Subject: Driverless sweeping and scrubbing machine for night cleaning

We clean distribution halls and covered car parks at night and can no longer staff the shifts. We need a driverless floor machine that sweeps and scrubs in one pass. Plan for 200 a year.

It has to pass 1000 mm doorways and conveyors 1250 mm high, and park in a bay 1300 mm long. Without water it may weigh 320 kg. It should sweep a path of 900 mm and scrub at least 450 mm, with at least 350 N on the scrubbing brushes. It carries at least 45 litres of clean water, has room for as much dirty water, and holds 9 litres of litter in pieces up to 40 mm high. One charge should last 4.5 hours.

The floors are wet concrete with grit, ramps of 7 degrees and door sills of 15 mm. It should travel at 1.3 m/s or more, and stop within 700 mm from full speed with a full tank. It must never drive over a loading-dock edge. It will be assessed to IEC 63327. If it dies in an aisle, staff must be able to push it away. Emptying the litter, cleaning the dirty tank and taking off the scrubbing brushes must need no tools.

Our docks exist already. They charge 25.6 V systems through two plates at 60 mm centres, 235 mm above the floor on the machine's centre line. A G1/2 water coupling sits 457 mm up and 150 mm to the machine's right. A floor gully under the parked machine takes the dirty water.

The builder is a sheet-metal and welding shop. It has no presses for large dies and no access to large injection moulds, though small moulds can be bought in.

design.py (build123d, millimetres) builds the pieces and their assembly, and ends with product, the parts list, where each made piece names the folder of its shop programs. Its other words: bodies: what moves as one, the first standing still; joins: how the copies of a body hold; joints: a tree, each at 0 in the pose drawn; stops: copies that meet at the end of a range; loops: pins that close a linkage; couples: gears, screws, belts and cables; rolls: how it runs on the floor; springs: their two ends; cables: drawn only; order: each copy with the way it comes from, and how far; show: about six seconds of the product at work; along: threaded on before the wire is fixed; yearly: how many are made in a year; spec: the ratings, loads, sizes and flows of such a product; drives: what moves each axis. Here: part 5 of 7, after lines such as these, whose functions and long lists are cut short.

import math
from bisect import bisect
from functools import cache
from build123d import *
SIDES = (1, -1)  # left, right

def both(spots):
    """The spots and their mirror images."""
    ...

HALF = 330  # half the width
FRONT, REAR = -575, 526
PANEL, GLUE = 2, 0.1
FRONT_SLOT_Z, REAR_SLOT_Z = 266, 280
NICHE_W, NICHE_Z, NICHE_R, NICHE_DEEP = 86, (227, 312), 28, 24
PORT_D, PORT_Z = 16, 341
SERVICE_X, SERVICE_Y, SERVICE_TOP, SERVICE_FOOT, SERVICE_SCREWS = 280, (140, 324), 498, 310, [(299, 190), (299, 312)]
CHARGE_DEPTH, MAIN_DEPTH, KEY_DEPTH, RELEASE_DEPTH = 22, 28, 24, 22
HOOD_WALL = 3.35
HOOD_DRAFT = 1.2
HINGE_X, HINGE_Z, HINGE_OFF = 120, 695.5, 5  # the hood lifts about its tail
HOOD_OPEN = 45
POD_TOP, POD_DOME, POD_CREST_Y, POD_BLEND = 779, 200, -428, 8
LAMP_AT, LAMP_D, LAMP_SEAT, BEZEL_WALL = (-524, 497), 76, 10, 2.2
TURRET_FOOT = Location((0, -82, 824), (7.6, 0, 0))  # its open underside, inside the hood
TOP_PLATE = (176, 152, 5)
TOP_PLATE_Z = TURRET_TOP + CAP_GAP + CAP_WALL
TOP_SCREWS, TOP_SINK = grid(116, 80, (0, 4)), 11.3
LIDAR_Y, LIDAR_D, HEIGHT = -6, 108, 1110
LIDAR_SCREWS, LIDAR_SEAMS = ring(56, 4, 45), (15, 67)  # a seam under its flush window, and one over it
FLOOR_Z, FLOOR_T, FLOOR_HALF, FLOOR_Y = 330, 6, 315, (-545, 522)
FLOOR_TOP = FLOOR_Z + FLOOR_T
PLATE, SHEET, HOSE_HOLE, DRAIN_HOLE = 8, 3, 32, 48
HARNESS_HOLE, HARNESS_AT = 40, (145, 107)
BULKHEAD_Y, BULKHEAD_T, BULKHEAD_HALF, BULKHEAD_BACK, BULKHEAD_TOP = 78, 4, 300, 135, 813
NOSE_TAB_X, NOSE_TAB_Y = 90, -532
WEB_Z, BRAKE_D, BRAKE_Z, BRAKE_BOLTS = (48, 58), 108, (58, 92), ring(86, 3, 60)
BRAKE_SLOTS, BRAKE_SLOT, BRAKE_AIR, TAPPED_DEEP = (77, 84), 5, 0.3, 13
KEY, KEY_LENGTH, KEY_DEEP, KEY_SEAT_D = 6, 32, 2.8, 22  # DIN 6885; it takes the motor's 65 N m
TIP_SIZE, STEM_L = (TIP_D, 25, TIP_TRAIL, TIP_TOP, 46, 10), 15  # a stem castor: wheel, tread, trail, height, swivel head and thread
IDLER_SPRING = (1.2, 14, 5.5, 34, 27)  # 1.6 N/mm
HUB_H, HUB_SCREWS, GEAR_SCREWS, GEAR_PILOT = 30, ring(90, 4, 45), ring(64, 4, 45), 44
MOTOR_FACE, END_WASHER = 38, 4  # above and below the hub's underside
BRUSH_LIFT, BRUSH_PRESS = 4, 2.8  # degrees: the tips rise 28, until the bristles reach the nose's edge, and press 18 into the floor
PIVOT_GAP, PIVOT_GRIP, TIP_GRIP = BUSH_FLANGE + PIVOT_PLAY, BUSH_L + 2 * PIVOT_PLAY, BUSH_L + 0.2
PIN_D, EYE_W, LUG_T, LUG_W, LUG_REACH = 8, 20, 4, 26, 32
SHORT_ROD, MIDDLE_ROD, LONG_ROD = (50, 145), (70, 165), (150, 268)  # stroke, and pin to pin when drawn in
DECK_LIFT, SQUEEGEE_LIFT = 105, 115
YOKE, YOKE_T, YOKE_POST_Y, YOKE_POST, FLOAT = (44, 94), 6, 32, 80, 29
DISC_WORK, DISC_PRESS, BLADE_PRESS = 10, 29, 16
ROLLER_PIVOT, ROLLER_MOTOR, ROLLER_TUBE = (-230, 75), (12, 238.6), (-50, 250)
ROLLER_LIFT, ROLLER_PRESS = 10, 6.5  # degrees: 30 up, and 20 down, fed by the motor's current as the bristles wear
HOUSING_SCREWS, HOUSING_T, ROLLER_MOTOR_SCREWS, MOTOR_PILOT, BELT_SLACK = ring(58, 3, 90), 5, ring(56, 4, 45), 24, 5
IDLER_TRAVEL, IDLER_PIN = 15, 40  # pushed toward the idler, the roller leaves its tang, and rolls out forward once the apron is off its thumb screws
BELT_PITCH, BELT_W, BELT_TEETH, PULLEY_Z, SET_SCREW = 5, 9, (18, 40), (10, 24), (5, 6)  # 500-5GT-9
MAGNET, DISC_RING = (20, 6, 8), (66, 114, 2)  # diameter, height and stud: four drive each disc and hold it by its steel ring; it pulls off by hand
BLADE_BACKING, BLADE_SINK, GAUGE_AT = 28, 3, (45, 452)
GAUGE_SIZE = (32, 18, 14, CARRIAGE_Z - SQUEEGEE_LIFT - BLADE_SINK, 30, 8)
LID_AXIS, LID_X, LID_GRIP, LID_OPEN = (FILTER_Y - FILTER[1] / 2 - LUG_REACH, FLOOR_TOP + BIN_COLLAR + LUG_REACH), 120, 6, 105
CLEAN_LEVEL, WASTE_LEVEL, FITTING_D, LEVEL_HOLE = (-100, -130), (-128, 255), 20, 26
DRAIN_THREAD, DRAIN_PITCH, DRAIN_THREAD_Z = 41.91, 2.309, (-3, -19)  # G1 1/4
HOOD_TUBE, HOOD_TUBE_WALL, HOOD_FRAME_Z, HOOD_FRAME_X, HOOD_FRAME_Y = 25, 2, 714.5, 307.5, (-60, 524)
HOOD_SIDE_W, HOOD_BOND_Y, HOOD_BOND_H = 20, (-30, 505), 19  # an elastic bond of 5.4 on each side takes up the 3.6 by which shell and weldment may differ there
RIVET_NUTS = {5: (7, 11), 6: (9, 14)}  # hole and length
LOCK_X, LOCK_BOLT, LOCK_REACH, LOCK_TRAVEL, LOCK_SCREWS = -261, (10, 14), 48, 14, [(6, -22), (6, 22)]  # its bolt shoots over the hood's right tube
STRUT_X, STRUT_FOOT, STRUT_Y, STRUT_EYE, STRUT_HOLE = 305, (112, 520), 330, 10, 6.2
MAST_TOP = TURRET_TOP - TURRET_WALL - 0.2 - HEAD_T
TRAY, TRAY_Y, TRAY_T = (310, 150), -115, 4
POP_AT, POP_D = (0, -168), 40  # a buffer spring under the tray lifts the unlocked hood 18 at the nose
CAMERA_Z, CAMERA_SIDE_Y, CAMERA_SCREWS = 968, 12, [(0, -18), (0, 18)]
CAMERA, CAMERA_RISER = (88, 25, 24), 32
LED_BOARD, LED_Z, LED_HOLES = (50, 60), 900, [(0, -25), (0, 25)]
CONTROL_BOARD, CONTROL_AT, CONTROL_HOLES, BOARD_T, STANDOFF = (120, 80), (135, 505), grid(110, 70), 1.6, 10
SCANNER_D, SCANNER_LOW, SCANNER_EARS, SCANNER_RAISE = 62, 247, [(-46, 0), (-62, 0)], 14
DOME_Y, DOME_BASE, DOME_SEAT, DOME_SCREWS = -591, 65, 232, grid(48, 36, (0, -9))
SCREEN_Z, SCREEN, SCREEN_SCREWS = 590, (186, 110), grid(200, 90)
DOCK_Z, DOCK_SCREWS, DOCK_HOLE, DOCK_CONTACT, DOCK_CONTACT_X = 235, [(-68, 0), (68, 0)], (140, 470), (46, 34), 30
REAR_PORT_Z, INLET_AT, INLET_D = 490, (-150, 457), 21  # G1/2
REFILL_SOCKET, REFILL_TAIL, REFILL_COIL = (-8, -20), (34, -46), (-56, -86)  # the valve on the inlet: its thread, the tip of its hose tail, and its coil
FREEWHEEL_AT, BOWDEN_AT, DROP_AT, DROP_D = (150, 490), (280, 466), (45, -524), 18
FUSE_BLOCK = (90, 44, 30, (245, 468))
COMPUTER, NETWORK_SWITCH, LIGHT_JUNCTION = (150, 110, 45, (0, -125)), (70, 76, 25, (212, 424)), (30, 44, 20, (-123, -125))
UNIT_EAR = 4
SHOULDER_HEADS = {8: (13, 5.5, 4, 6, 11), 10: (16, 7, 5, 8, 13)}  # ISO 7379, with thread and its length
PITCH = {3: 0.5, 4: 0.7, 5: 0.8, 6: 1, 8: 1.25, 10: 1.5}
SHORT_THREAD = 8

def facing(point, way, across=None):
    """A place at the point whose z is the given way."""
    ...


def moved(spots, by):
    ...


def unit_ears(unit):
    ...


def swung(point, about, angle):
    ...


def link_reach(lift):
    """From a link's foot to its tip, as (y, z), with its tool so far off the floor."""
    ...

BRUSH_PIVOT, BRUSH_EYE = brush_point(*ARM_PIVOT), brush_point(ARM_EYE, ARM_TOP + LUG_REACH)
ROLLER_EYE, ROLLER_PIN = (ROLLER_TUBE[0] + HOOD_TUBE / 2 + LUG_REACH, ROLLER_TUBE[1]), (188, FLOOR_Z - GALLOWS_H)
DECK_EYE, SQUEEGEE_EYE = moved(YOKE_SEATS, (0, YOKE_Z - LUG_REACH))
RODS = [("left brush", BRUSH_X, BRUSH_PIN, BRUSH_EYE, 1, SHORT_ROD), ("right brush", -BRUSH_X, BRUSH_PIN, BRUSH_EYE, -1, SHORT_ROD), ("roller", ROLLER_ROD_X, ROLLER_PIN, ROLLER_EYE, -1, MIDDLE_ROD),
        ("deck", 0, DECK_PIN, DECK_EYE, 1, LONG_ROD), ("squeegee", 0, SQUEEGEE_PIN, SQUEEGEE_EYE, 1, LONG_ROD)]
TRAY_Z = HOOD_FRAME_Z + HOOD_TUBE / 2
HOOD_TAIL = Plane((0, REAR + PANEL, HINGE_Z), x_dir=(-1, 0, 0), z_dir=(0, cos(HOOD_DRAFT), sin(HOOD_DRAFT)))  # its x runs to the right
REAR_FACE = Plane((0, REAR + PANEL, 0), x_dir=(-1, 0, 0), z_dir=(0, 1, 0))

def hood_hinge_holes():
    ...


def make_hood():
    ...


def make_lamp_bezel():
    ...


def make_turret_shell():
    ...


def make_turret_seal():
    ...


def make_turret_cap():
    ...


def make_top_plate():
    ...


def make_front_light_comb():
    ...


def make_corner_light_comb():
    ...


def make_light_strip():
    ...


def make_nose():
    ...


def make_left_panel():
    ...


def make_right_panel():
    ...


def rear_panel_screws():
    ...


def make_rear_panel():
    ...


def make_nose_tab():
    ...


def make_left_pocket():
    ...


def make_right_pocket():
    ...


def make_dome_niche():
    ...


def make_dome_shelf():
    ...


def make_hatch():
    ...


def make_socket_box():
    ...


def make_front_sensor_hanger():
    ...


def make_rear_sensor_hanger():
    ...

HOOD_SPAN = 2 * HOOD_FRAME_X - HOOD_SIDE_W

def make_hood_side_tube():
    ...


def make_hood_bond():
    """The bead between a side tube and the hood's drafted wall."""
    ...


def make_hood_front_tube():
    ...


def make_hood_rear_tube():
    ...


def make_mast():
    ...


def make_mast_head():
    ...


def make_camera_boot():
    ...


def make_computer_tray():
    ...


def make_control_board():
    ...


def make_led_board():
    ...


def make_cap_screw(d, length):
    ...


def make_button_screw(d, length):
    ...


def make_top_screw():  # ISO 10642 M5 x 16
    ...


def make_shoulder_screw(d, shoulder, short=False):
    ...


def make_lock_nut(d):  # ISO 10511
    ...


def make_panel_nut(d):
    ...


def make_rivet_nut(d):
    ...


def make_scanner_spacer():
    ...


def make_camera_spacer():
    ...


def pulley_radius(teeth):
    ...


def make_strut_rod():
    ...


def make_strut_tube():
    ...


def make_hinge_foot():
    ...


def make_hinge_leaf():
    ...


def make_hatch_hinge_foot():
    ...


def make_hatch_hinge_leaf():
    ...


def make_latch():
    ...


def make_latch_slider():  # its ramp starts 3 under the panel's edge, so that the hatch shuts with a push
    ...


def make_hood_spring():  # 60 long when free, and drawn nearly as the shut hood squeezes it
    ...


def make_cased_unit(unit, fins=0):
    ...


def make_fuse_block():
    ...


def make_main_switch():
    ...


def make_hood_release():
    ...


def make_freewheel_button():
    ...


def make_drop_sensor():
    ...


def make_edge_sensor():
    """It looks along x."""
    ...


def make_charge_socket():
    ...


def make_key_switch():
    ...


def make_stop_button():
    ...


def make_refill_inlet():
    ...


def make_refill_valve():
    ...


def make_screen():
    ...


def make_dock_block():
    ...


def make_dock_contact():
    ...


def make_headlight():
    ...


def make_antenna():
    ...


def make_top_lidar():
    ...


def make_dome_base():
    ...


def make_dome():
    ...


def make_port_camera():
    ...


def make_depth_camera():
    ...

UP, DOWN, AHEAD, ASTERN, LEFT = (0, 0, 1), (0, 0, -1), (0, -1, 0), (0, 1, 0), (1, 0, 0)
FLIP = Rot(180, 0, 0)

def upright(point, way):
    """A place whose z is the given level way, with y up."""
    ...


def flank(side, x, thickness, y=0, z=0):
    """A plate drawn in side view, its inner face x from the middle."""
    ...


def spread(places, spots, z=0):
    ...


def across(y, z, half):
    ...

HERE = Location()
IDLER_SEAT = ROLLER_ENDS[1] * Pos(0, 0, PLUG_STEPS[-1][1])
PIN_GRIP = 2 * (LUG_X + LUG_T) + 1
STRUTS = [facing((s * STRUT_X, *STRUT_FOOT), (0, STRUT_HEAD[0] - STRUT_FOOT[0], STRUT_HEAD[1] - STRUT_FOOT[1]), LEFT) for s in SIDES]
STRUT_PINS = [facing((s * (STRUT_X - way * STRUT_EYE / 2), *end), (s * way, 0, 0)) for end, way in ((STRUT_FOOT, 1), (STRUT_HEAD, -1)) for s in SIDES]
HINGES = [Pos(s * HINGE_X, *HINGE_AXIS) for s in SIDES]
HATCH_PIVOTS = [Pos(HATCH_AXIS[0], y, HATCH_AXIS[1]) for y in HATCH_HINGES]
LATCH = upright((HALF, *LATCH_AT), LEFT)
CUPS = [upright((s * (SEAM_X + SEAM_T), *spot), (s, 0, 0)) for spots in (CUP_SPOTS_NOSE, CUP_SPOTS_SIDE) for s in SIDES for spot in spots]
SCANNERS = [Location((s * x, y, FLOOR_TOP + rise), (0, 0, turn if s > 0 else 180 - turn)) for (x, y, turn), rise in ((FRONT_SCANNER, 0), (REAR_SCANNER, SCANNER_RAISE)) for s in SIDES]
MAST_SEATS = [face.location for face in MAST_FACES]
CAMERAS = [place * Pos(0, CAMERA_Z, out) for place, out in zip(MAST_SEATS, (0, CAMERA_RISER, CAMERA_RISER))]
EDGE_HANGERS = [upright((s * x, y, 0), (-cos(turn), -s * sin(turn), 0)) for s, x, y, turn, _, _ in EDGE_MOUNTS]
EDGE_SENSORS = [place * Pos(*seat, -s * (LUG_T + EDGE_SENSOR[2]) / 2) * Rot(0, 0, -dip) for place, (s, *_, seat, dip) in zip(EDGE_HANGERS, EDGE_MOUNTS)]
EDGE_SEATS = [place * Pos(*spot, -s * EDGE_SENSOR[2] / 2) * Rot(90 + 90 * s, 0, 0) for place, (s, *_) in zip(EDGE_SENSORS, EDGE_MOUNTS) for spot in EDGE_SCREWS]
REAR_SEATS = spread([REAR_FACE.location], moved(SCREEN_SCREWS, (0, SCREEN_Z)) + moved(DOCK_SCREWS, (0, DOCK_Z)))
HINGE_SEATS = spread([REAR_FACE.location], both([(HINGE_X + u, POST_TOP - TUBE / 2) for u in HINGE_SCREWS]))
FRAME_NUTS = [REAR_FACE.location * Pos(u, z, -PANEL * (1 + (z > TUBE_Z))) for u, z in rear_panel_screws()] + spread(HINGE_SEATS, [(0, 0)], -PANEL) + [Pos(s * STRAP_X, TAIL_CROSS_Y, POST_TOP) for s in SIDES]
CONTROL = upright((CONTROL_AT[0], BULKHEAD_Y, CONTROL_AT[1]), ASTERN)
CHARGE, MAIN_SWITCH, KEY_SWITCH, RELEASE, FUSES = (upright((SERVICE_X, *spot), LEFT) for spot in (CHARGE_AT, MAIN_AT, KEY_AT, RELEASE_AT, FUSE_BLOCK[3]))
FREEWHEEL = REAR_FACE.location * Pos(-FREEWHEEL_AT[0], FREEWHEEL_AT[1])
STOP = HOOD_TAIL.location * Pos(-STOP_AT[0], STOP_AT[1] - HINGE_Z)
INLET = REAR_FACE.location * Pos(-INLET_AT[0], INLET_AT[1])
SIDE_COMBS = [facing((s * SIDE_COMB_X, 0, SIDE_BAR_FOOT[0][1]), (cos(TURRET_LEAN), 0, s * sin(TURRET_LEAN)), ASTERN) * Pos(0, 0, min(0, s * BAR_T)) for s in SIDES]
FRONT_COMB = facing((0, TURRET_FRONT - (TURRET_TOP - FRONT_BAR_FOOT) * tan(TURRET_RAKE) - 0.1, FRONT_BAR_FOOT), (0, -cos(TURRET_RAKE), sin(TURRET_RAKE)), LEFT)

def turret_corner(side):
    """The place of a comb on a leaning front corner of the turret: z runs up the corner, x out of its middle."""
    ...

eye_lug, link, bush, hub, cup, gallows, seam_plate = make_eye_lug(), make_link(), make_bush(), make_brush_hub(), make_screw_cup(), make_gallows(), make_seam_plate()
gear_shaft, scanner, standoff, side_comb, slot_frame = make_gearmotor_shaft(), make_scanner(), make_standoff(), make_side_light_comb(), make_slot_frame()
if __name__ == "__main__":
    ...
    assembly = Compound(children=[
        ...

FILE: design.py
        CONTROL * Pos(0, 0, STANDOFF) * make_control_board(),  # Control board-1
        *[place * Pos(0, LED_Z, STANDOFF - SHEET) * make_led_board() for place in MAST_SEATS],  # LED board
        *[place * standoff for place in spread([CONTROL], CONTROL_HOLES) + spread(MAST_SEATS, moved(LED_HOLES, (0, LED_Z)), -SHEET)],  # Standoff
        *[place * Pos(0, 0, STANDOFF + BOARD_T) * make_cap_screw(3, 6) for place in spread([CONTROL], CONTROL_HOLES) + spread(MAST_SEATS, moved(LED_HOLES, (0, LED_Z)), -SHEET)],  # Board screw

        HERE * make_nose(),  # Nose-1
        HERE * make_left_panel(),  # Left panel-1
        HERE * make_right_panel(),  # Right panel-1
        HERE * make_rear_panel(),  # Rear panel-1
        *[place * cup for place in CUPS],  # Screw cup
        *[place * Pos(0, 0, 2) * make_button_screw(6, 8) for place in CUPS],  # Panel screw
        *[Pos(s * NOSE_TAB_X, NOSE_TAB_Y, FLOOR_TOP) * make_nose_tab() for s in SIDES],  # Nose tab
        *[Pos(s * NOSE_TAB_X, NOSE_TAB_Y, FLOOR_TOP + SHEET) * make_cap_screw(6, 10) for s in SIDES],  # Nose tab screw
        *[place * make_button_screw(6, 20) for place in spread([REAR_FACE.location], rear_panel_screws())],  # Rear panel screw
        *[place * FLIP * make_rivet_nut(6) for place in FRAME_NUTS],  # Frame rivet nut
        HERE * make_left_pocket(),  # Left pocket-1
        HERE * make_right_pocket(),  # Right pocket-1
        *[Location((0, 0, REAR_SLOT_Z), (0, 90 - 90 * s, 0)) * slot_frame for s in SIDES],  # Slot frame
        HERE * make_dome_niche(),  # Dome niche-1
        Pos(0, DOME_Y, NICHE_Z[0]) * make_dome_shelf(),  # Dome shelf-1
        Pos(0, DOME_Y, DOME_SEAT) * make_dome_base(),  # Dome lidar-1
        Pos(0, DOME_Y, DOME_SEAT + 50) * make_dome(),  # Dome lidar window-1
        *[Pos(x, DOME_Y + y, NICHE_Z[0]) * FLIP * make_cap_screw(3, 10) for x, y in DOME_SCREWS],  # Dome screw
        *[place * make_port_camera() for place in (upright((0, FRONT, PORT_Z), AHEAD), REAR_FACE.location * Pos(0, REAR_PORT_Z))],  # Port camera
        *[place * scanner for place in SCANNERS],  # Scanner
        *[place * make_cap_screw(5, 10) for place in spread(SCANNERS[:2], SCANNER_EARS, 4)],  # Front scanner screw
        *[place * make_cap_screw(5, 25) for place in spread(SCANNERS[2:], SCANNER_EARS, 4)],  # Rear scanner screw
        *[place * make_scanner_spacer() for place in spread(SCANNERS[2:], SCANNER_EARS, -SCANNER_RAISE)],  # Scanner spacer
        *[Pos(*spot, FLOOR_TOP) * make_drop_sensor() for spot in both([DROP_AT])],  # Drop sensor
        *[Pos(*spot, FLOOR_Z - 4) * make_panel_nut(DROP_D) for spot in both([DROP_AT])],  # Drop sensor nut
        *[place * make_front_sensor_hanger() for place in EDGE_HANGERS[:2]],  # Front sensor hanger
        *[place * make_rear_sensor_hanger() for place in EDGE_HANGERS[2:]],  # Rear sensor hanger
        *[place * make_edge_sensor() for place in EDGE_SENSORS],  # Edge sensor
        *[place * make_button_screw(4, 22) for place in EDGE_SEATS],  # Edge sensor screw
        flank(1, HALF - PANEL, PANEL) * make_hatch(),  # Hatch-1
        *[place * make_hatch_hinge_foot() for place in HATCH_PIVOTS],  # Hatch hinge foot
        *[place * make_hatch_hinge_leaf() for place in HATCH_PIVOTS],  # Hatch hinge leaf
        LATCH * make_latch(),  # Latch-1
        LATCH * make_latch_slider(),  # Latch slider-1
        HERE * make_socket_box(),  # Socket box-1
        *[Pos(*spot, FLOOR_TOP + SHEET) * make_cap_screw(5, 10) for spot in SERVICE_SCREWS],  # Socket box screw
        FUSES * make_fuse_block(),  # Fuse block-1
        *[upright((SERVICE_X + UNIT_EAR, *ear), LEFT) * make_cap_screw(4, 8) for ear in unit_ears(FUSE_BLOCK)],  # Fuse block screw
        MAIN_SWITCH * make_main_switch(),  # Main switch-1
        RELEASE * make_hood_release(),  # Hood release-1
        FREEWHEEL * make_freewheel_button(),  # Freewheel button-1
        CHARGE * make_charge_socket(),  # Charge socket-1
        CHARGE * Pos(0, 0, -SHEET - 4) * make_panel_nut(30),  # Charge socket nut-1
        KEY_SWITCH * make_key_switch(),  # Key switch-1
        STOP * make_stop_button(),  # Stop button-1
        *[place * Pos(0, 0, -wall - 4) * make_panel_nut(22) for place, wall in ((KEY_SWITCH, SHEET), (STOP, HOOD_WALL), (MAIN_SWITCH, SHEET), (RELEASE, SHEET), (FREEWHEEL, PANEL))],  # Switch nut
        INLET * make_refill_inlet(),  # Refill inlet-1
        INLET * Pos(0, 0, -PANEL - 4) * make_panel_nut(INLET_D),  # Refill inlet nut-1
        INLET * make_refill_valve(),  # Refill valve-1
        REAR_FACE.location * Pos(0, SCREEN_Z) * make_screen(),  # Screen-1
        *[place * Pos(0, 0, 4) * make_button_screw(4, 14) for place in REAR_SEATS[:4]],  # Screen screw
        REAR_FACE.location * Pos(0, DOCK_Z) * make_dock_block(),  # Dock block-1
        *[REAR_FACE.location * Pos(s * DOCK_CONTACT_X, DOCK_Z, 9) * make_dock_contact() for s in SIDES],  # Dock contact
        *[place * Pos(0, 0, 12) * make_button_screw(4, 22) for place in REAR_SEATS[4:]],  # Dock screw
        *[place * Pos(0, 0, -PANEL) * FLIP * make_lock_nut(4) for place in REAR_SEATS],  # Rear panel nut

        HERE * make_hood(),  # Hood-1
        HERE * make_light_strip(),  # Light strip-1
        HERE * make_lamp_bezel(),  # Lamp bezel-1
        upright((0, *LAMP_AT), AHEAD) * make_headlight(),  # Headlight-1
        Pos(0, POD_CREST_Y, POD_TOP - POD_DOME) * make_antenna(),  # Antenna-1
        TURRET_FOOT * make_turret_shell(),  # Turret shell-1
        HERE * make_turret_seal(),  # Turret seal-1
        HERE * make_turret_cap(),  # Turret cap-1
        FRONT_COMB * make_front_light_comb(),  # Front light comb-1
        *[place * side_comb for place in SIDE_COMBS],  # Side light comb
        *[turret_corner(side) * make_corner_light_comb() for side in SIDES],  # Corner light comb
        Pos(0, 0, TOP_PLATE_Z) * make_top_plate(),  # Top plate-1
        Pos(0, LIDAR_Y, TOP_PLATE_Z + TOP_PLATE[2]) * make_top_lidar(),  # Top lidar-1
        *[Pos(x, LIDAR_Y + y, TOP_PLATE_Z) * FLIP * make_button_screw(4, 10) for x, y in LIDAR_SCREWS],  # Lidar screw
        *[Pos(x, y, TOP_PLATE_Z + TOP_PLATE[2] - 0.05) * make_top_screw() for x, y in TOP_SCREWS],  # Top screw
        *[facing((s * HOOD_FRAME_X, HOOD_FRAME_Y[0], HOOD_FRAME_Z), ASTERN, LEFT) * make_hood_side_tube() for s in SIDES],  # Hood side tube
        *[Location((0, sum(HOOD_BOND_Y) / 2, 0), (0, 0, 90 - 90 * s)) * make_hood_bond() for s in SIDES],  # Hood bond
        across(HOOD_FRAME_Y[0] + HOOD_TUBE / 2, HOOD_FRAME_Z, HOOD_SPAN / 2) * make_hood_front_tube(),  # Hood front tube-1
        HOOD_TAIL.location * facing((-HOOD_SPAN / 2, HOOD_FRAME_Z - HINGE_Z, -HOOD_WALL - HOOD_TUBE / 2), LEFT, ASTERN) * make_hood_rear_tube(),  # Hood rear tube-1
        HERE * make_mast(),  # Mast-1
        Pos(0, 0, MAST_TOP) * make_mast_head(),  # Mast head-1
        Pos(0, 0, TRAY_Z) * make_computer_tray(),  # Computer tray-1
        Pos(*COMPUTER[3], TRAY_Z + TRAY_T) * make_cased_unit(COMPUTER, 13),  # Computer-1
        Pos(*LIGHT_JUNCTION[3], TRAY_Z + TRAY_T) * make_cased_unit(LIGHT_JUNCTION),  # Light junction-1
        Pos(*POP_AT, TRAY_Z) * FLIP * make_hood_spring(),  # Hood spring-1
        Pos(*NETWORK_SWITCH[3], FLOOR_TOP) * make_cased_unit(NETWORK_SWITCH),  # Network switch-1
        *[Pos(x, y, z + UNIT_EAR) * make_cap_screw(4, 8) for unit, z in ((COMPUTER, TRAY_Z + TRAY_T), (LIGHT_JUNCTION, TRAY_Z + TRAY_T), (NETWORK_SWITCH, FLOOR_TOP)) for x, y in unit_ears(unit)],  # Tray screw
        *[place * make_depth_camera() for place in CAMERAS],  # Depth camera
        *[place * Pos(0, 0, CAMERA[2]) * make_camera_boot() for place in CAMERAS],  # Camera boot
        *[place * make_cap_screw(3, 6) for place in spread(CAMERAS[:1], CAMERA_SCREWS, 3)],  # Camera screw
        *[place * make_camera_spacer() for place in spread(CAMERAS[1:], CAMERA_SCREWS, -CAMERA_RISER)],  # Camera spacer
        *[place * make_cap_screw(3, 40) for place in spread(CAMERAS[1:], CAMERA_SCREWS, 3)],  # Side camera screw
        *[place * make_hinge_foot() for place in HINGES],  # Hinge foot
        *[place * Rot(HOOD_DRAFT, 0, 0) * make_hinge_leaf() for place in HINGES],  # Hinge leaf
        *[place * Pos(0, 0, 2.5) * make_button_screw(6, 20) for place in HINGE_SEATS],  # Hinge foot screw
        *[place * make_button_screw(5, 16) for place in spread([HOOD_TAIL.location], hood_hinge_holes(), 2.5)],  # Hinge leaf screw
        *[place * FLIP * make_rivet_nut(5) for place in spread([HOOD_TAIL.location], hood_hinge_holes(), -HOOD_WALL)],  # Hood rivet nut
        *[place * make_strut_rod() for place in STRUTS],  # Gas spring rod
        *[place * make_strut_tube() for place in STRUTS],  # Gas spring tube
        *[place * Pos(0, 0, STRUT_EYE) * make_shoulder_screw(8, STRUT_EYE) for place in STRUT_PINS],  # Gas spring pin
        *[place * FLIP * make_lock_nut(6) for place in spread(STRUT_PINS[:2], [(0, 0)], -BULKHEAD_T) + spread(STRUT_PINS[2:], [(0, 0)], -LUG_T)],  # Gas spring nut
    ])


# ---------------------------------------------------------------- the product
def one(name, *numbers):
    return [f"{name}-{n}" for n in numbers or [1]]


def some(name, last, first=1):
    return one(name, *range(first, last + 1))


def lot(name, k, count):
    """The k-th lot of so many copies."""
    return some(name, k * count, (k - 1) * count + 1)


def each(k, *names):
    return [f"{name}-{k}" for name in names]


def made(material, finish, *names):
    return {name: {"folder": name.lower().replace(" ", "_").replace("-", "_"), "material": material, "finish": finish} for name in names}


def standard(size, *names):
    return {name: {"bought": size} for name in names}


def unit(sold_as, finish, grams, material=None, threads=()):
    return {"bought": sold_as, "finish": finish, "grams": grams, **({"material": material} if material else {}), **({"threads": threads} if threads else {})}


def thread(d, spots, z0, z1, male=False, pitch=None):
    return [{"male": male, "d": d, "pitch": pitch or PITCH[d], "from": [x, y, z0], "to": [x, y, z1]} for x, y in spots]


def shoulder_screw(d, shoulder, grams, short=False, grade="stainless steel 304"):
    size, reach = SHOULDER_HEADS[d][3], SHORT_THREAD if short else SHOULDER_HEADS[d][4]
    return unit(f"{'short-thread' if short else 'ISO 7379'} shoulder screw {d} x {round(shoulder)} with M{size} thread, {grade}", "stainless steel", grams, grade, thread(size, CENTRE, -shoulder, -shoulder - reach, True))


def pulley(teeth, bore, grams):
    z = sum(PULLEY_Z) / 2
    tapped = [{"male": False, "d": SET_SCREW[0], "pitch": PITCH[SET_SCREW[0]], "from": [pulley_radius(teeth) - 1, 0, z], "to": [bore / 2, 0, z]}]
    return unit(f"timing pulley {teeth}-5GT-{BELT_W}, bore {bore}", "aluminium", grams, "aluminium 6061-T6", tapped)


CENTRE = [(0, 0)]
STEEL, STAINLESS, ALUMINIUM, BRIGHT_STEEL = "mild steel S235", "stainless steel 304", "aluminium 6061-T6", "steel C45"
HOOD_GREY, BODY_GREY, BLACK, BLACK_PLASTIC, YELLOW = "#6c6d6d paint", "#3d3d3e paint", "#1c1c1c paint", "#1e1e1f plastic", "#ffee30 plastic"
BRUSH_MOTOR, DISC_MOTOR = "dc gear motor 24 V 90 W, 25:1, 100 rpm, IP65", "dc gear motor 24 V 300 W, 15:1, 180 rpm, IP65"
ROD_FORCES = {SHORT_ROD: 500, MIDDLE_ROD: 500, LONG_ROD: 1500}
SHORT_ACTUATOR, MIDDLE_ACTUATOR, LONG_ACTUATOR = (f"self-locking linear actuator 24 V, {newtons} N, 10 mm/s, stroke {size[0]}, with end switches and position sensor" for size, newtons in ROD_FORCES.items())
BELT_MOTOR, FRAMELESS, WHEEL_BRAKE = "dc motor 24 V 350 W, 1600 rpm", "frameless outer-rotor motor 180 x 48, 24 V 500 W, 35 N m, with Hall sensors and an encoder head", "spring-applied twin-disc brake 24 V 20 W, 50 N m"

CASTOR, TIP_CASTOR, GAS_SPRING = "sprung swivel castor 100, plate 100 x 86, 120 kg", "swivel castor 75 with a polyurethane tread, stem M10 x 15, 100 kg", "gas spring with eyes 8/18, 250 N"
GAUGE_CASTOR, FLOAT_VALVE = "stainless swivel castor 32 with a polyurethane tread, stem M8 x 15, 20 kg", "weld-in float shut-off 44 with a swan neck and a caged ball 40, for a recovery tank"
HOOD_HINGE, HATCH_HINGE, SLAM_LATCH = "butt hinge 60 x 68, stainless", "weld-on stop hinge 30, opens 90 degrees", "flush slam latch 47 x 62 with its spring, self-adhesive"
SIDE_BRUSH, DISC_BRUSH = "side brush 450, nylon tufts in a polypropylene block", "disc brush 250, polypropylene, with four drive pockets over a moulded-in steel ring"
DOME_LIDAR, DOCK = "dome lidar 12 V 7 W, Ethernet", "charging contact block 60 A with two sprung contacts and a blocking diode"
HOOD_LOCK, SEALED_BEARING = "spring-bolt interlock 1000 N, drawn by a Bowden cable, with a two-channel door sensor 24 V", "BEARING 6004-2RS"
GEAR_THREADS, SHAFT_THREAD, PANEL_THREAD = thread(6, GEAR_SCREWS, MOTOR_FACE, MOTOR_FACE + 12), thread(8, CENTRE, 1, 20), thread(22, CENTRE, 0, -14, True, 1)

PIECES = {
    **made(STEEL, BLACK, "Floor", "Rail", "Nose rail", "Front cross tube", "Cross tube", "Sill tube", "Hinge tube", "Rear post", "Castor post", "Castor pad", "Seam plate",
           "Brush lug", "Roller lug", "Squeegee lug", "Gallows", "Tall gallows", "Lid bracket", "Tank stop", "Bulkhead", "Shelf", "Brush arm", "Rim", "Anti-tip pad", "Spring seat",
           "Tunnel", "Ramp", "Apron", "Tunnel cheek", "Tunnel bridge", "Roller arm", "Roller tube", "Motor plate", "Bin collar", "Front sensor hanger", "Rear sensor hanger",
           "Hood side tube", "Hood front tube", "Hood rear tube", "Gas spring lug", "Mast", "Mast head", "Computer tray"),
    **made("structural steel S355", BLACK, "Wheel hanger", "Anti-tip rocker", "Anti-tip neck"),
    **made("spring steel", "zinc steel", "Anti-tip spring", "Deck spring"),
    **made(STEEL, BODY_GREY, "Nose", "Left panel", "Right panel", "Rear panel", "Hatch", "Socket box", "Screw cup", "Nose tab", "Slot frame", "Dome shelf"),
    **made(STAINLESS, "stainless steel", "Eye lug", "Link", "Deck", "Squeegee carriage", "Flap strip", "Skirt strip", "Front blade strip", "Rear blade strip", "Front blade backing", "End seal strip",
           "Bin wrapper", "Bin end", "Bin sill", "Bin rim", "Bin grip", "Filter box", "Filter box end", "Belt guard", "Clean strap", "Waste strap", "Yoke", "Squeegee spring", "Idler spring"),
    **made(BRIGHT_STEEL, "blackened steel", "Axle"),
    **made("stainless steel 303", "stainless steel", "Roller stub", "Idler stub", "Idler plug"),
    **made(ALUMINIUM, "#202021 paint", "Inner cover", "Outer cover", "Top plate", "Brush hub"),
    **made(ALUMINIUM, "aluminium", "Stator carrier", "Bearing housing", "Squeegee body", "Suction spigot"),
    **made("rubber NR", "black rubber", "Flap", "Front flap", "Skirt", "Front blade", "Rear blade", "End seal"),
    **made("rubber EPDM", "black rubber", "Camera boot"),
    **made("HDPE", "#e4e4dc plastic", "Clean tank", "Waste tank"),
    **made("ABS", "#3d3d3e plastic", "Left pocket", "Right pocket", "Dome niche"),
    **made("ABS", HOOD_GREY, "Hood", "Lamp bezel"),
    **made("ABS", "#8e8f88 paint", "Turret cap"),
    **made("PC", "#23231a plastic", "Turret shell"),  # an infrared-transmitting grade, dyed dark to the eye, that passes 88% at the cameras' 850 nm
    **made("acrylic", YELLOW, "Front light comb", "Side light comb", "Corner light comb"),
    **made("FR4", "green", "Control board", "LED board"),

    # Every screw and plain nut that has no lock nut goes in with thread locker, which the joins leave out
    **standard("ISO4762 M3x6", "Board screw", "Camera screw"),
    **standard("ISO4762 M3x10", "Dome screw"),
    **standard("ISO4762 M3x40", "Side camera screw"),
    **standard("ISO4762 M4x6", "Strap tab screw"),
    **standard("ISO4762 M4x8", "Unit screw", "Tray screw", "Vacuum motor screw", "Lock screw", "Fuse block screw"),
    **standard("ISO4762 M4x12", "Fan screw"),
    **standard("ISO4762 M4x20", "Spray bar screw"),
    **standard("ISO4762 M5x8", "Pump screw"),
    **standard("ISO4762 M5x10", "Front scanner screw", "Socket box screw"),
    **standard("ISO4762 M5x12", "Outer cover screw", "Inner cover screw"),
    **standard("ISO4762 M5x20", "Brake screw"),
    **standard("ISO4762 M5x25", "Rear scanner screw"),
    **standard("ISO4762 M6x8", "Clean strap screw"),
    **standard("ISO4762 M6x10", "Nose tab screw", "Battery screw"),
    **standard("ISO4762 M6x12", "Brush gearmotor screw", "Tension screw"),
    **standard("ISO4762 M6x16", "Brush screw", "Disc gearmotor screw", "Waste strap screw", "Tunnel screw"),
    **standard("ISO4762 M8x16", "End screw", "Anti-tip screw"),
    **standard("ISO7380 M4x8", "Skirt screw"),
    **standard("ISO7380 M4x10", "Lidar screw"),
    **standard("ISO7380 M4x12", "Blade screw", "Flap screw"),
    **standard("ISO7380 M4x14", "Screen screw"),
    **standard("ISO7380 M4x22", "Dock screw", "Edge sensor screw"),
    **standard("ISO7380 M4x35", "Guard screw"),
    **standard("ISO7380 M5x10", "Housing screw"),
    **standard("ISO7380 M5x16", "Hinge leaf screw"),
    **standard("ISO7380 M6x8", "Panel screw"),
    **standard("ISO7380 M6x20", "Rear panel screw", "Hinge foot screw"),
    **standard("ISO10642 M5x16", "Top screw", "Roller screw"),
    **standard("ISO4017 M8x16", "Axle screw"),
    **standard("ISO4017 M8x25", "Castor bolt"),
    **standard("ISO4026 M5x6", "Set screw"),
    **standard("ISO7089 M6", "Strap washer", "Tension washer"),
    **standard("ISO4032 M8", "Plain nut"),
    **standard("ISO10511 M4", "Flap nut", "Fan nut", "Rear panel nut"),
    **standard("ISO7040 M6", "Actuator nut", "Gas spring nut", "Lid nut"),
    **standard("ISO7040 M8", "Pivot nut", "Castor nut", "Gauge nut"),
    **standard(f"STANDOFF M3x{STANDOFF}", "Standoff"),
    **standard("BEARING 6205", "Wheel bearing inner ring", "Wheel bearing outer ring"),
    "Small bearing inner ring": unit(SEALED_BEARING, "steel", 22, "bearing steel 100Cr6"),
    "Small bearing outer ring": unit(SEALED_BEARING, "steel", 47, "bearing steel 100Cr6"),
    "Pivot screw": shoulder_screw(10, PIVOT_GRIP, 20),
    "Anti-tip pin": shoulder_screw(10, TIP_GRIP, 18, short=True),
    "Idler pin": shoulder_screw(8, IDLER_PIN, 22, short=True),
    "Yoke post": shoulder_screw(10, YOKE_POST, 63, grade="stainless steel 420"),  # hardened, like the next, so that stainless doesn't gall on it
    "Actuator pin": shoulder_screw(8, PIN_GRIP, 19, grade="stainless steel 420"),
    "Gas spring pin": shoulder_screw(8, STRUT_EYE, 11),
    "Lid pin": shoulder_screw(8, LID_GRIP, 10),
    "Slide bush": unit("flanged sintered bronze bush 8 x 12 x 7, flange 20 x 2, oiled", "bronze", 7, "bronze"),
    "Bush": unit("ISO 3547 polymer bush 10 x 12 x 10 with flange", "#55565a plastic", 1, "acetal (POM)"),
    "Idler bush": unit("ISO 3547 polymer bush 8 x 10 x 12", "#55565a plastic", 0.5, "acetal (POM)"),
    "End washer": unit("shaft end washer 8.4 x 28 x 4", "zinc steel", 17, BRIGHT_STEEL),
    **{f"{name} rivet nut": unit(f"blind rivet nut M{d}, flush head, sheet 0.5-3, steel", "zinc steel", d - 3, STEEL, thread(d, CENTRE, 0, RIVET_NUTS[d][1])) for name, d in (("Hood", 5), ("Frame", 6))},
    **{f"{name} grommet": unit(f"push-in rubber grommet for a {hole} mm hole", "black rubber", 6, "rubber EPDM") for name, hole in (("Cable", HOSE_HOLE), ("Hose", DRAIN_HOLE), ("Harness", HARNESS_HOLE), ("Tank", LEVEL_HOLE))},
    "Guard spacer": unit("aluminium spacer 4.3 x 8 x 25.5", "aluminium", 3, ALUMINIUM),
    "Scanner spacer": unit("aluminium spacer 5.3 x 10 x 14", "aluminium", 2, ALUMINIUM),
    "Camera spacer": unit("aluminium spacer 3.2 x 8 x 32", "aluminium", 4, ALUMINIUM),
    "Yaw screw": unit("star knob 40 with a stainless M8 x 18 stud", BLACK_PLASTIC, 30, "PA6-GF30", thread(8, CENTRE, 0, -18, True)),
    "Pot magnet": unit("ferrite pot magnet 20 x 6, stainless, M6 stud, 25 N", "stainless steel", 12, STAINLESS, thread(6, CENTRE, 0, MAGNET[2], True)),
    "Key": unit(f"parallel key DIN 6885 A 6 x 6 x {KEY_LENGTH}", "steel", 9, BRIGHT_STEEL),
    **{f"{name} circlip": unit(f"shaft circlip DIN 471 {d} x 1.2", "blackened steel", 2, "spring steel") | {"flexible": True} for name, d in (("Bearing", 25), ("Stator", 22))},
    "Shaft seal": unit("shaft seal DIN 3760 A 30 x 47 x 7", "black rubber", 12, "rubber NBR"),
    "Cover O-ring": unit("O-ring 180 x 1.5, EPDM", "black rubber", 1, "rubber EPDM"),
    "Axle gland": unit("cable sealing plug for a 12 mm bore, four holes of 3", "black rubber", 2, "rubber EPDM"),
    "Encoder ring": unit("magnetic encoder ring 66 x 74 x 6, 64 pole pairs", "#4a3f38 plastic", 25),

    "Tyre": unit("solid rubber tyre 266 x 92 for a 218 rim", "#1d1d1d rubber", 1900, "rubber NR"),
    "Stator": unit(FRAMELESS, "steel", 2100, "electrical steel M400-50A"),
    "Winding": unit(FRAMELESS, "copper", 1100, "copper"),
    "Hall board": unit(FRAMELESS, "green plastic", 25),
    "Magnet ring": unit(FRAMELESS, "nickel", 1400, STEEL),
    "Brake": unit(WHEEL_BRAKE, "zinc steel", 1250, STEEL, thread(5, BRAKE_BOLTS, BRAKE_Z[0], BRAKE_Z[0] + TAPPED_DEEP)),
    "Brake disc": unit(WHEEL_BRAKE, "#6a5a48 plastic", 60),
    "Anti-tip stem": unit(TIP_CASTOR, "zinc steel", 90, STEEL, thread(TIP_SIZE[-1], CENTRE, 0, STEM_L, True)),
    "Anti-tip fork": unit(TIP_CASTOR, "zinc steel", 170, STEEL),
    "Anti-tip wheel": unit(TIP_CASTOR, "#1d1d1d rubber", 120, "PA6"),
    "Gauge stem": unit(GAUGE_CASTOR, "stainless steel", 45, STAINLESS, thread(GAUGE_SIZE[-1], CENTRE, 0, STEM_L, True)),
    "Gauge fork": unit(GAUGE_CASTOR, "stainless steel", 65, STAINLESS),
    "Gauge wheel": unit(GAUGE_CASTOR, "#1d1d1d rubber", 13, "PA6"),
    "Castor plate": unit(CASTOR, "zinc steel", 550, STEEL),
    "Castor fork": unit(CASTOR, "zinc steel", 950, STEEL),
    "Castor spring block": unit(CASTOR, BLACK_PLASTIC, 200),
    "Castor wheel": unit(CASTOR, "#1d1d1d rubber", 330, "PA6"),

    "Brush gearmotor": unit(BRUSH_MOTOR, BLACK, 2600, threads=GEAR_THREADS),
    "Brush gearmotor shaft": unit(BRUSH_MOTOR, "steel", 210, BRIGHT_STEEL, SHAFT_THREAD),
    "Disc gearmotor": unit(DISC_MOTOR, BLACK, 4700, threads=GEAR_THREADS),
    "Disc gearmotor shaft": unit(DISC_MOTOR, "steel", 210, BRIGHT_STEEL, SHAFT_THREAD),
    "Side brush block": unit(SIDE_BRUSH, BLACK_PLASTIC, 400, "PP"),
    "Side brush bristles": unit(SIDE_BRUSH, "#343435 plastic", 800, "PA6"),
    "Disc block": unit(DISC_BRUSH, BLACK_PLASTIC, 650, "PP"),
    "Disc ring": unit(DISC_BRUSH, "zinc steel", 105, STEEL),
    "Disc bristles": unit(DISC_BRUSH, "#d8d8d0 plastic", 300, "PP"),
    "Roller": unit("roller brush 150 x 274, eight rows, polypropylene", "#2c2c2e plastic", 1100, "PP"),
    "Roller motor": unit(BELT_MOTOR, BLACK, 2700, threads=thread(5, ROLLER_MOTOR_SCREWS, 0, -TAPPED_DEEP)),
    "Roller motor shaft": unit(BELT_MOTOR, "steel", 45, BRIGHT_STEEL),
    "Motor pulley": pulley(BELT_TEETH[0], 10, 25),
    "Roller pulley": pulley(BELT_TEETH[1], 15, 125),
    "Belt": unit("timing belt 500-5GT-9", "black rubber", 29, "rubber CR"),
    "Short actuator": unit(SHORT_ACTUATOR, "aluminium", 700),
    "Short actuator rod": unit(SHORT_ACTUATOR, "stainless steel", 130, STAINLESS),
    "Middle actuator": unit(MIDDLE_ACTUATOR, "aluminium", 750),
    "Middle actuator rod": unit(MIDDLE_ACTUATOR, "stainless steel", 150, STAINLESS),
    "Long actuator": unit(LONG_ACTUATOR, "aluminium", 950),
    "Long actuator rod": unit(LONG_ACTUATOR, "stainless steel", 250, STAINLESS),

    "Filter": unit("pleated polyester panel filter 300 x 195 with a foam gasket", "#e8e6dc plastic", 600, "foam"),
    **{name: unit(f"knurled thumb screw DIN 464 M4 x {length}, stainless", "stainless steel", 8, STAINLESS, thread(4, CENTRE, 0, -length, True)) for name, length in (("Filter screw", 12), ("Apron screw", 6))},
    "Dust fan": unit("centrifugal fan 24 V 120 W with an outlet grille", BLACK_PLASTIC, 1300),
    "Shaker": unit("vibration motor 24 V 20 W", "aluminium", 420),
    "Vacuum motor": unit("two-stage bypass vacuum motor 24 V 400 W with an exhaust horn", "zinc steel", 1900),
    "Vacuum gasket": unit("ribbed push-fit pipe seal 42 x 55 x 20, EPDM", "black rubber", 18, "rubber EPDM"),
    "Float valve": unit(FLOAT_VALVE, "#d8d8d0 plastic", 85, "HDPE"),
    "Float ball": unit(FLOAT_VALVE, "#d8d8d0 plastic", 6, "PP"),
    "Clean lid": unit("rubber tank bung 100", "black rubber", 150, "rubber EPDM"),
    "Waste lid": unit("clean-out lid 180, rubber on a stiff core", "black rubber", 380, "rubber EPDM"),
    "Clean level switch": unit("float level switch 24 V, 340 long, two points", "#d8d8d0 plastic", 55, "PP"),
    "Waste level switch": unit("float level switch 24 V, 80 long", "#d8d8d0 plastic", 20, "PP"),
    "Tank elbow": unit("spin-weld tank elbow 20 with a 12 mm hose tail", "#d8d8d0 plastic", 12, "HDPE"),
    "Overflow elbow": unit("spin-weld tank elbow 30 with a 22 mm hose tail", "#d8d8d0 plastic", 20, "HDPE"),
    "Tank riser": unit("spin-weld standpipe 32 x 265", "#d8d8d0 plastic", 80, "HDPE"),
    "Drain boss": unit("spin-weld tank boss G1 1/4", "#d8d8d0 plastic", 18, "HDPE", thread(DRAIN_THREAD, CENTRE, *DRAIN_THREAD_Z, True, DRAIN_PITCH)),
    "Drain valve": unit("motorised ball valve DN32 24 V 5 W, two wires, shuts itself without power, with a G1 1/4 union nut and its washer", BLACK_PLASTIC, 560, "PP",
                        thread(DRAIN_THREAD, CENTRE, DRAIN_THREAD_Z[1], DRAIN_THREAD_Z[0] - 1, pitch=DRAIN_PITCH)),
    "Pump": unit("diaphragm pump 24 V 30 W, 3 L/min, with strainer", BLACK_PLASTIC, 650),
    "Water valve": unit("solenoid valve 24 V 6 W, normally shut", "#d8d8d0 plastic", 150),
    "Spray bar": unit("two-jet water manifold 204", "#d8d8d0 plastic", 50, "acetal (POM)"),
    "Refill inlet": unit("refill coupling G1/2 with a check valve", "#d8d8d0 plastic", 20, "acetal (POM)", thread(INLET_D, CENTRE, 0, -20, True, 1.814)),
    "Refill inlet nut": unit("back nut G1/2", "brass", 10, "brass C360", thread(INLET_D, CENTRE, 0, 4, pitch=1.814)),
    "Refill valve": unit("angle solenoid valve 24 V 6 W, normally shut, 10 bar, with a G1/2 union nut and its washer", "#d8d8d0 plastic", 130, "PP", thread(INLET_D, CENTRE, *REFILL_SOCKET, pitch=1.814)),
    "Buffer": unit("rubber buffer 24", "black rubber", 4, "rubber NR"),
    "Hood spring": unit("cellular polyurethane buffer 40 x 60, 100 N at 19 mm", "#d8c890 plastic", 25, "foam"),
    "Strap pad": unit("self-adhesive closed-cell EPDM foam pad 28 x 100 x 15", "black rubber", 7, "foam"),

    "Battery": unit("lithium iron phosphate battery 25.6 V 200 Ah with protection board, thermistor, 150 A fuse and a two-pole 175 A plug, IP65", "#2f3a48 paint", 45000),
    "Wheel drive": unit("two-channel brushless drive 24 V 2 x 40 A with encoder inputs, brake outputs with a release input, safe stop 1, safely limited speed, CAN, IP65", "#303236 paint", 750),
    "Brush drive": unit("eight-channel dc motor drive 24 V 90 A, 40 A a channel, safe torque off, CAN, IP65", "#303236 paint", 750),
    "Lift drive": unit("six-channel actuator drive 24 V 6 x 4 A with current control, CAN, IP65", BLACK_PLASTIC, 160),
    "Converter": unit("dc converter 24 V to 12 V 120 W, IP65", "aluminium", 170),
    "Fuse block": unit("through-panel fuse block 150 A, split: a bar of four ways and a bar of two, with return bar and cover", BLACK_PLASTIC, 260),
    "Main switch": unit("battery isolator switch 22 mm, 24 V 150 A", "#c8201a plastic", 110, threads=PANEL_THREAD),
    "Hood release": unit("pull knob for a Bowden cable, 22 mm", BLACK_PLASTIC, 35, threads=PANEL_THREAD),
    "Freewheel button": unit("push button 22 mm, 24 V 5 A, hold to run", "#e0b820 plastic", 30, threads=PANEL_THREAD),
    "Brake pack": unit("standby battery 24 V 0.7 Ah, nickel metal hydride, with its charger and fuse, IP65", BLACK_PLASTIC, 290),
    "Contactor": unit("sealed contactor 24 V 150 A with a mirror contact", BLACK_PLASTIC, 350),
    "Safety relay": unit("safety relay 24 V 4 W, sixteen two-channel inputs, four outputs, two of them delayed, and contactor feedback", "#e0b820 plastic", 220),
    "Computer": unit("navigation computer 12 V 40 W with inertial unit, modem and CAN", "#303236 paint", 1100),
    "Network switch": unit("Ethernet switch 24 V 40 W, ten powered ports, IP65", "#303236 paint", 220),
    "Screen": unit("touch panel 7 inch 12 V 6 W", BLACK_PLASTIC, 480),
    "Dock block": unit(DOCK, BLACK_PLASTIC, 160),
    "Dock contact": unit(DOCK, "nickel", 40, "copper"),
    "Charge socket": unit("charging socket 50 A, M30, two shrouded power poles and a pilot", BLACK_PLASTIC, 60, threads=thread(30, CENTRE, 0, -CHARGE_DEPTH, True, 1.5)),
    "Charge socket nut": unit("panel nut M30 x 1.5", "nickel", 12, "brass C360", thread(30, CENTRE, 0, 4, pitch=1.5)),
    "Key switch": unit("key switch 22 mm, 24 V 20 A", "nickel", 55, threads=PANEL_THREAD),
    "Stop button": unit("emergency stop button 22 mm, two normally closed contacts", "#c8201a plastic", 60, threads=PANEL_THREAD),
    "Switch nut": unit("panel nut M22 x 1", "nickel", 8, "brass C360", thread(22, CENTRE, 0, 4, pitch=1)),
    "Top lidar": unit("32-line lidar 12 V 12 W, Ethernet", "#262626 paint", 950, threads=thread(4, LIDAR_SCREWS, 0, 8)),
    "Dome lidar": unit(DOME_LIDAR, "#2a2a2a paint", 245, threads=thread(3, DOME_SCREWS, 0, 7)),
    "Dome lidar window": unit(DOME_LIDAR, "chrome", 20),
    "Scanner": unit("2D safety lidar 12 V 3 W, Ethernet and two field outputs", "#4a4a48 paint", 280),
    "Drop sensor": unit("optical floor sensor M18, 24 V 1 W, two outputs, IP67", BLACK_PLASTIC, 30, threads=thread(DROP_D, CENTRE, 0, -30, True, 1)),
    "Drop sensor nut": unit("panel nut M18 x 1", "nickel", 6, "brass C360", thread(DROP_D, CENTRE, 0, 4, pitch=1)),
    "Edge sensor": unit("laser distance sensor 24 V 1 W, range 1.5 m, 5 ms, with step detection and two outputs, IP67", BLACK_PLASTIC, 45),
    "Light junction": unit("junction box 24 V 3 A, one four-pole inlet and three two-pole outlets", BLACK_PLASTIC, 30),
    "Port camera": unit("camera module 12 V 1 W, Ethernet", "#343435 plastic", 25),
    "Depth camera": unit("depth camera 5 V 3 W, USB", "aluminium", 80),
    "Antenna": unit("stick-on GNSS and LTE antenna", BLACK_PLASTIC, 90),
    "Headlight": unit("LED headlight 76, 24 V 10 W", "white plastic", 190),
    "Light strip": unit("polyurethane-cast LED strip 10 x 8, yellow, 24 V 20 W, 3 m", YELLOW, 280, "TPU"),
    "Hinge foot": unit(HOOD_HINGE, "stainless steel", 60, STAINLESS),
    "Hinge leaf": unit(HOOD_HINGE, "stainless steel", 45, STAINLESS),
    "Turret seal": unit("polyurethane adhesive sealant, a bead of 70 ml", "black rubber", 85, "TPU"),
    "Hood bond": unit("polyurethane adhesive sealant, a bead of 55 ml", "black rubber", 65, "TPU"),
    "Hood lock": unit(HOOD_LOCK, "zinc steel", 150, STEEL),
    "Hood bolt": unit(HOOD_LOCK, "steel", 45, BRIGHT_STEEL),
    "Gas spring rod": unit(GAS_SPRING, "chrome", 95, BRIGHT_STEEL),
    "Gas spring tube": unit(GAS_SPRING, BLACK, 130, STEEL),
    "Hatch hinge foot": unit(HATCH_HINGE, "zinc steel", 10, STEEL),
    "Hatch hinge leaf": unit(HATCH_HINGE, "zinc steel", 6, STEEL),
    "Latch": unit(SLAM_LATCH, "#3d3d3e plastic", 16, "PA6"),
    "Latch slider": unit(SLAM_LATCH, "#101010 plastic", 9, "PA6"),
}

HANDS = {1: "left", 2: "right"}
ACTUATORS = [each(k, f"{size} actuator", f"{size} actuator rod") for size, k in (("Short", 1), ("Short", 2), ("Middle", 1), ("Long", 1), ("Long", 2))]
LIFTED = ["left arm", "right arm", "roller frame", "deck yoke", "carriage yoke"]
FLOATING = {1: "deck", 2: "carriage"}


def strokes(brush, roller, deck, squeegee):
    """What each push rod runs out, for the arms' and the roller's angles and the drop of deck and squeegee."""
    lowered = [tuple(Vector(eye) + Vector(link_reach(lift - drop)) - Vector(link_reach(lift)))[:2] for eye, lift, drop in ((DECK_EYE, DECK_LIFT, deck), (SQUEEGEE_EYE, SQUEEGEE_LIFT, squeegee))]
    eyes = [swung(BRUSH_EYE, BRUSH_PIVOT, -brush)] * 2 + [swung(ROLLER_EYE, ROLLER_PIVOT, roller), *lowered]
    return [round(math.dist(rod[2], eye) - math.dist(rod[2], rod[3]), 1) for rod, eye in zip(RODS, eyes)]


RAISED, ON_FLOOR = strokes(BRUSH_LIFT, ROLLER_LIFT, 0, 0), strokes(0, 0, DECK_LIFT, SQUEEGEE_LIFT)
SCRUBBING = strokes(0, 0, DECK_LIFT + DISC_WORK, SQUEEGEE_LIFT + BLADE_PRESS)
PRESSED = strokes(-BRUSH_PRESS, -ROLLER_PRESS, DECK_LIFT + DISC_PRESS, SQUEEGEE_LIFT + BLADE_SINK + BLADE_PRESS)


def lower_pin(k):
    return each(5 + k, "Actuator pin", "Actuator nut") + lot("Eye lug", k, 2)


def spindle(k):
    return each(k, "Brush hub", "End washer", "End screw") + (lot("Brush screw", k, 4) if k < 3 else lot("Pot magnet", k - 2, 4))


BODIES = {"frame": ["Floor-1"]}
for k, hand in HANDS.items():
    BODIES |= {
        f"{hand} wheel": each(k, "Rim", "Inner cover", "Outer cover", "Tyre", "Magnet ring", "Shaft seal", "Encoder ring", "Wheel bearing outer ring", "Small bearing outer ring")
        + lot("Brake disc", k, 2) + lot("Cover O-ring", k, 2) + lot("Outer cover screw", k, 8) + lot("Inner cover screw", k, 8),
        f"{hand} rocker": each(k, "Anti-tip rocker", "Anti-tip neck", "Anti-tip pad", "Anti-tip stem") + lot("Anti-tip screw", k, 2) + lot("Anti-tip pin", k, 2) + [f"Spring seat-{2 * k - 1}", f"Bush-{22 + 2 * k}"],
        f"{hand} anti-tip fork": each(k, "Anti-tip fork"),
        f"{hand} anti-tip wheel": each(k, "Anti-tip wheel"),
        f"{hand} gauge fork": each(k, "Gauge fork"),
        f"{hand} gauge wheel": each(k, "Gauge wheel"),
        f"{hand} castor fork": each(k, "Castor fork", "Castor spring block"),
        f"{hand} castor wheel": each(k, "Castor wheel"),
        f"{hand} arm": each(k, "Brush arm", "Brush gearmotor") + lot("Brush gearmotor screw", k, 4) + lot("Pivot screw", 8 + k, 2) + lot("Pivot nut", 3 + k, 2) + lower_pin(k),
        f"{hand} brush": each(k, "Brush gearmotor shaft", "Side brush block", "Side brush bristles") + spindle(k),
        f"{hand} disc": each(k, "Disc gearmotor shaft", "Disc block", "Disc ring", "Disc bristles") + spindle(k + 2),
        f"{hand} gas spring rod": each(k, "Gas spring rod"),
        f"{hand} gas spring tube": each(k, "Gas spring tube"),
    }
BODIES |= {
    "roller frame": [*each(1, "Roller tube", "Roller motor", "Motor plate", "Belt", "Belt guard"), *(c for k in HANDS for c in each(k, "Roller arm", "Bearing housing", "Guard spacer", "Guard screw", "Tension screw", "Tension washer")),
                     *one("Small bearing outer ring", 3, 4), *some("Housing screw", 6), *some("Roller screw", 4), *one("Bush", 21, 22), *lower_pin(3)],
    "roller": [*each(1, "Roller", "Roller pulley", "Roller stub", "Idler stub", "Idler bush", "Idler spring"), "Set screw-2", *one("Small bearing inner ring", 3, 4)],
    "idler": each(1, "Idler plug", "Idler pin"),
    "roller rotor": ["Roller motor shaft-1", "Motor pulley-1", "Set screw-1"],
    "deck": ["Deck-1", "Spray bar-1", *some("Spray bar screw", 2), *some("Disc gearmotor", 2), *some("Disc gearmotor screw", 8), *lot("Pivot screw", 3, 4), *some("Plain nut", 6), *lot("Yoke post", 1, 2), *some("Deck spring", 2)],
    "carriage": ["Squeegee carriage-1", *lot("Pivot screw", 4, 4), *some("Pivot nut", 6), *lot("Yoke post", 2, 2), *some("Squeegee spring", 2), *some("Gauge stem", 2), *some("Gauge nut", 2)],
    **{f"{name} yoke": [f"Yoke-{k}", *lower_pin(3 + k)] for k, name in FLOATING.items()},
    "squeegee": each(1, "Squeegee body", "Suction spigot", "Front blade", "Rear blade", "Front blade strip", "Rear blade strip", "Front blade backing")
    + some("End seal", 2) + some("End seal strip", 2) + some("Blade screw", 18) + some("Yaw screw", 2) + some("Slide bush", 2),
    "bin": each(1, "Bin wrapper", "Bin end", "Bin sill", "Bin rim", "Bin grip"),
    "filter box": each(1, "Filter box", "Filter", "Dust fan", "Shaker") + some("Filter box end", 2) + some("Filter screw", 2) + some("Fan screw", 6) + some("Fan nut", 6) + one("Eye lug", 11, 12),
    **{f"link {k}": [f"Link-{k}", *one("Bush", k, k + 8)] for k in range(1, 9)},
    **{f"{rod[0]} actuator": [case] for rod, (case, _) in zip(RODS, ACTUATORS)},
    **{f"{rod[0]} rod": [end] for rod, (_, end) in zip(RODS, ACTUATORS)},
    "hood": [*each(1, "Hood", "Light strip", "Lamp bezel", "Headlight", "Antenna", "Turret shell", "Turret seal", "Turret cap", "Front light comb", "Top plate", "Top lidar", "Hood front tube", "Hood rear tube",
                   "Mast", "Mast head", "Computer tray", "Computer", "Light junction", "Hood spring", "Stop button"), "Switch nut-2", *some("Tray screw", 4), *some("Gas spring lug", 2), *one("Gas spring pin", 3, 4), *one("Gas spring nut", 3, 4),
             *(c for k in HANDS for c in each(k, "Side light comb", "Corner light comb", "Hood side tube", "Hood bond", "Hinge leaf")), *(c for name in ("Lidar screw", "Top screw", "Hinge leaf screw", "Hood rivet nut") for c in some(name, 4)),
             *some("Depth camera", 3), *some("Camera boot", 3), *some("Camera screw", 2), *some("Camera spacer", 4), *some("Side camera screw", 4), *some("LED board", 3), *some("Standoff", 10, 5), *some("Board screw", 10, 5)],
    "hatch": ["Hatch-1", "Latch-1", *some("Hatch hinge leaf", 2)],
    "latch slider": ["Latch slider-1"],
    "hood bolt": ["Hood bolt-1"],
    "float ball": ["Float ball-1"],
}


def joined(how, base, *others):
    return [[base, other, how] for other in others]


JOINS = [
    *joined("weld", "Floor-1", *each(1, "Front cross tube", "Sill tube", "Bulkhead"), *some("Gallows", 6), *some("Tall gallows", 4), *some("Lid bracket", 2), *some("Tank stop", 2)),
    *joined("weld", "Bulkhead-1", "Shelf-1"),
    *joined("weld", "Roller tube-1", *some("Roller arm", 2), *one("Eye lug", 5, 6)),
    *joined("press", "Roller stub-1", "Small bearing inner ring-3"),
    *joined("press", "Idler stub-1", "Small bearing inner ring-4", "Idler bush-1"),
    *joined("weld", "Squeegee body-1", "Suction spigot-1"),
    *joined("weld", "Bin wrapper-1", *each(1, "Bin end", "Bin sill", "Bin rim", "Bin grip")),
    *joined("weld", "Filter box-1", *some("Filter box end", 2)),
    *joined("weld", "Filter box end-2", *one("Eye lug", 11, 12)),
    *joined("weld", "Clean tank-1", *some("Tank elbow", 2), "Overflow elbow-1"),  # spin-welded, like the riser and the boss
    *joined("weld", "Waste tank-1", "Tank riser-1", "Drain boss-1"),
    *[j for k, tank in enumerate(("Clean", "Waste"), 1) for j in joined("press", f"{tank} tank-1", f"{tank} lid-1", f"Tank grommet-{k}") + joined("press", f"Tank grommet-{k}", f"{tank} level switch-1")],
    *joined("weld", "Waste tank-1", "Float valve-1"),  # with hot air, through the clean-out opening
    *joined("glue", "Vacuum motor-1", "Vacuum gasket-1"),
    *joined("glue", "Computer tray-1", "Hood spring-1"),
    *joined("press", "Bulkhead-1", *some("Standoff", 4)),
    *joined("press", "Mast-1", *some("Standoff", 10, 5)),
    *joined("weld", "Nose-1", "Dome shelf-1", *some("Screw cup", 4), *some("Nose tab", 2)),
    *joined("glue", "Nose-1", *each(1, "Left pocket", "Right pocket", "Dome niche", "Port camera")),
    *joined("weld", "Left panel-1", *one("Screw cup", 5, 6), *some("Hatch hinge foot", 2)),
    *joined("weld", "Right panel-1", *one("Screw cup", 7, 8)),
    *joined("glue", "Rear panel-1", "Port camera-2"),
    *joined("weld", "Hatch-1", *some("Hatch hinge leaf", 2)),
    *joined("glue", "Hatch-1", "Latch-1"),
    *joined("weld", "Hood front tube-1", "Mast-1", "Computer tray-1"),
    *joined("weld", "Mast-1", "Mast head-1"),
    *joined("crimp", "Hood rear tube-1", *some("Hood rivet nut", 4)),
    *joined("crimp", "Sill tube-1", *one("Frame rivet nut", 4, 8)),
    *joined("crimp", "Rear post-2", *some("Frame rivet nut", 3)),
    *joined("crimp", "Rear post-1", *some("Frame rivet nut", 7, 5)),
    *joined("crimp", "Hinge tube-1", *some("Frame rivet nut", 14, 9)),
    *joined("press", "Floor-1", *some("Cable grommet", 2), "Hose grommet-1", *some("Harness grommet", 2)),
    *joined("glue", "Hood-1", *each(1, "Light strip", "Lamp bezel", "Antenna")),
    *joined("glue", "Turret seal-1", "Hood-1", "Turret shell-1"),
    *[[*each(k, "Depth camera", "Camera boot"), "glue"] for k in range(1, 4)],
    *joined("glue", "Lamp bezel-1", "Headlight-1"),
    *joined("glue", "Turret shell-1", "Turret cap-1", "Front light comb-1", *some("Side light comb", 2), *some("Corner light comb", 2)),
    *[j for k in range(1, 9) for j in joined("press", f"Link-{k}", *one("Bush", k, k + 8))],
    *[[f"Brush lug-{k}", f"Bush-{16 + k}", "press"] for k in range(1, 5)],
]
for k, hand in HANDS.items():
    JOINS += [
        *joined("weld", "Floor-1", *each(k, "Rail", "Nose rail", "Cross tube", "Rear post", "Castor post", "Bin collar")),
        *joined("weld", f"Rail-{k}", *each(1, "Front cross tube", "Sill tube"), *some("Cross tube", 2), *each(k, "Wheel hanger", "Castor post")),
        *joined("weld", "Front cross tube-1", *each(k, "Nose rail", "Seam plate"), *lot("Brush lug", k, 2)),
        *joined("weld", f"Rear post-{k}", "Hinge tube-1", "Shelf-1"),
        *joined("weld", f"Brush arm-{k}", *lot("Eye lug", k, 2)),
        *joined("weld", f"Hood side tube-{k}", "Hood front tube-1", "Hood rear tube-1", f"Gas spring lug-{k}"),
        *joined("weld", f"Tunnel cheek-{k}", *each(1, "Tunnel", "Ramp", "Tunnel bridge"), f"Roller lug-{k}"),
        *joined("weld", f"Yoke-{k}", *lot("Eye lug", 3 + k, 2)),
        [f"Anti-tip rocker-{k}", f"Spring seat-{2 * k - 1}", "weld"], [*each(k, "Anti-tip neck", "Anti-tip pad"), "weld"],
        [*each(k, "Nose rail", "Front sensor hanger"), "weld"], [*each(k, "Rail", "Rear sensor hanger"), "weld"],
        *joined("glue", f"Hood bond-{k}", "Hood-1", f"Hood side tube-{k}"),
        *joined("glue", f"Clean strap-{k}", *lot("Strap pad", k, 2)), *joined("glue", f"Waste strap-{k}", *lot("Strap pad", 2 + k, 2)), [f"Tank stop-{k}", f"Strap pad-{8 + k}", "glue"],
        [f"Wheel hanger-{k}", f"Spring seat-{2 * k}", "weld"], [f"Wheel hanger-{k}", f"Bush-{21 + 2 * k}", "press"], [*each(k, "Inner cover", "Encoder ring"), "glue"],
        *joined("magnet", f"Disc ring-{k}", *lot("Pot magnet", k, 4)),
        [*each(k, "Castor post", "Castor pad"), "weld"], ["Cross tube-2", f"Squeegee lug-{k}", "weld"],
        [*each(k, "Castor fork", "Castor spring block"), "glue"],
        ["Dock block-1", f"Dock contact-{k}", "press"],
        [f"Roller arm-{k}", f"Bush-{20 + k}", "press"], [*each(k, "Clean strap", "Buffer"), "glue"], [f"{hand.title()} panel-1", f"Slot frame-{k}", "weld"],
        *joined("press", f"Axle-{k}", *each(k, "Wheel bearing inner ring", "Small bearing inner ring", "Axle gland")),
        *joined("press", f"Inner cover-{k}", *each(k, "Wheel bearing outer ring", "Shaft seal")),
        *joined("glue", f"Rim-{k}", *each(k, "Magnet ring", "Tyre")),
        [*each(k, "Outer cover", "Small bearing outer ring"), "press"], [*each(k, "Stator carrier", "Stator"), "press"],
        [f"Bearing housing-{k}", f"Small bearing outer ring-{k + 2}", "press"],
    ]


def joint(name, kind, on, moves, at, axis, span=None, **more):
    return {"name": name, "type": kind, "on": on, "moves": moves, "at": [round(v, 3) for v in at], "axis": [round(v, 5) for v in axis], **({"range": span} if span else {}), **more}


def z_of(place):
    return Plane(place).z_dir


def loop(first, second, at):
    return {"between": [first, second], "at": [round(v, 3) for v in at], "axis": LEFT}


def sprung(copy, place, spring, first, second):
    return {"copy": copy, "from": [first, [round(v, 3) for v in place.position]], "to": [second, [round(v, 3) for v in place.position + z_of(place) * spring[4]]]}


def stop(name, at, *between):
    return {"joint": name, "at": at, "between": list(between)}


HOOD_UP = {"hood lock": LOCK_TRAVEL, "hood": HOOD_OPEN}
JOINTS, LOOPS, DRIVES = [], [], []
SPRINGS = [sprung("Idler spring-1", IDLER_SEAT, IDLER_SPRING, "idler", "roller")]
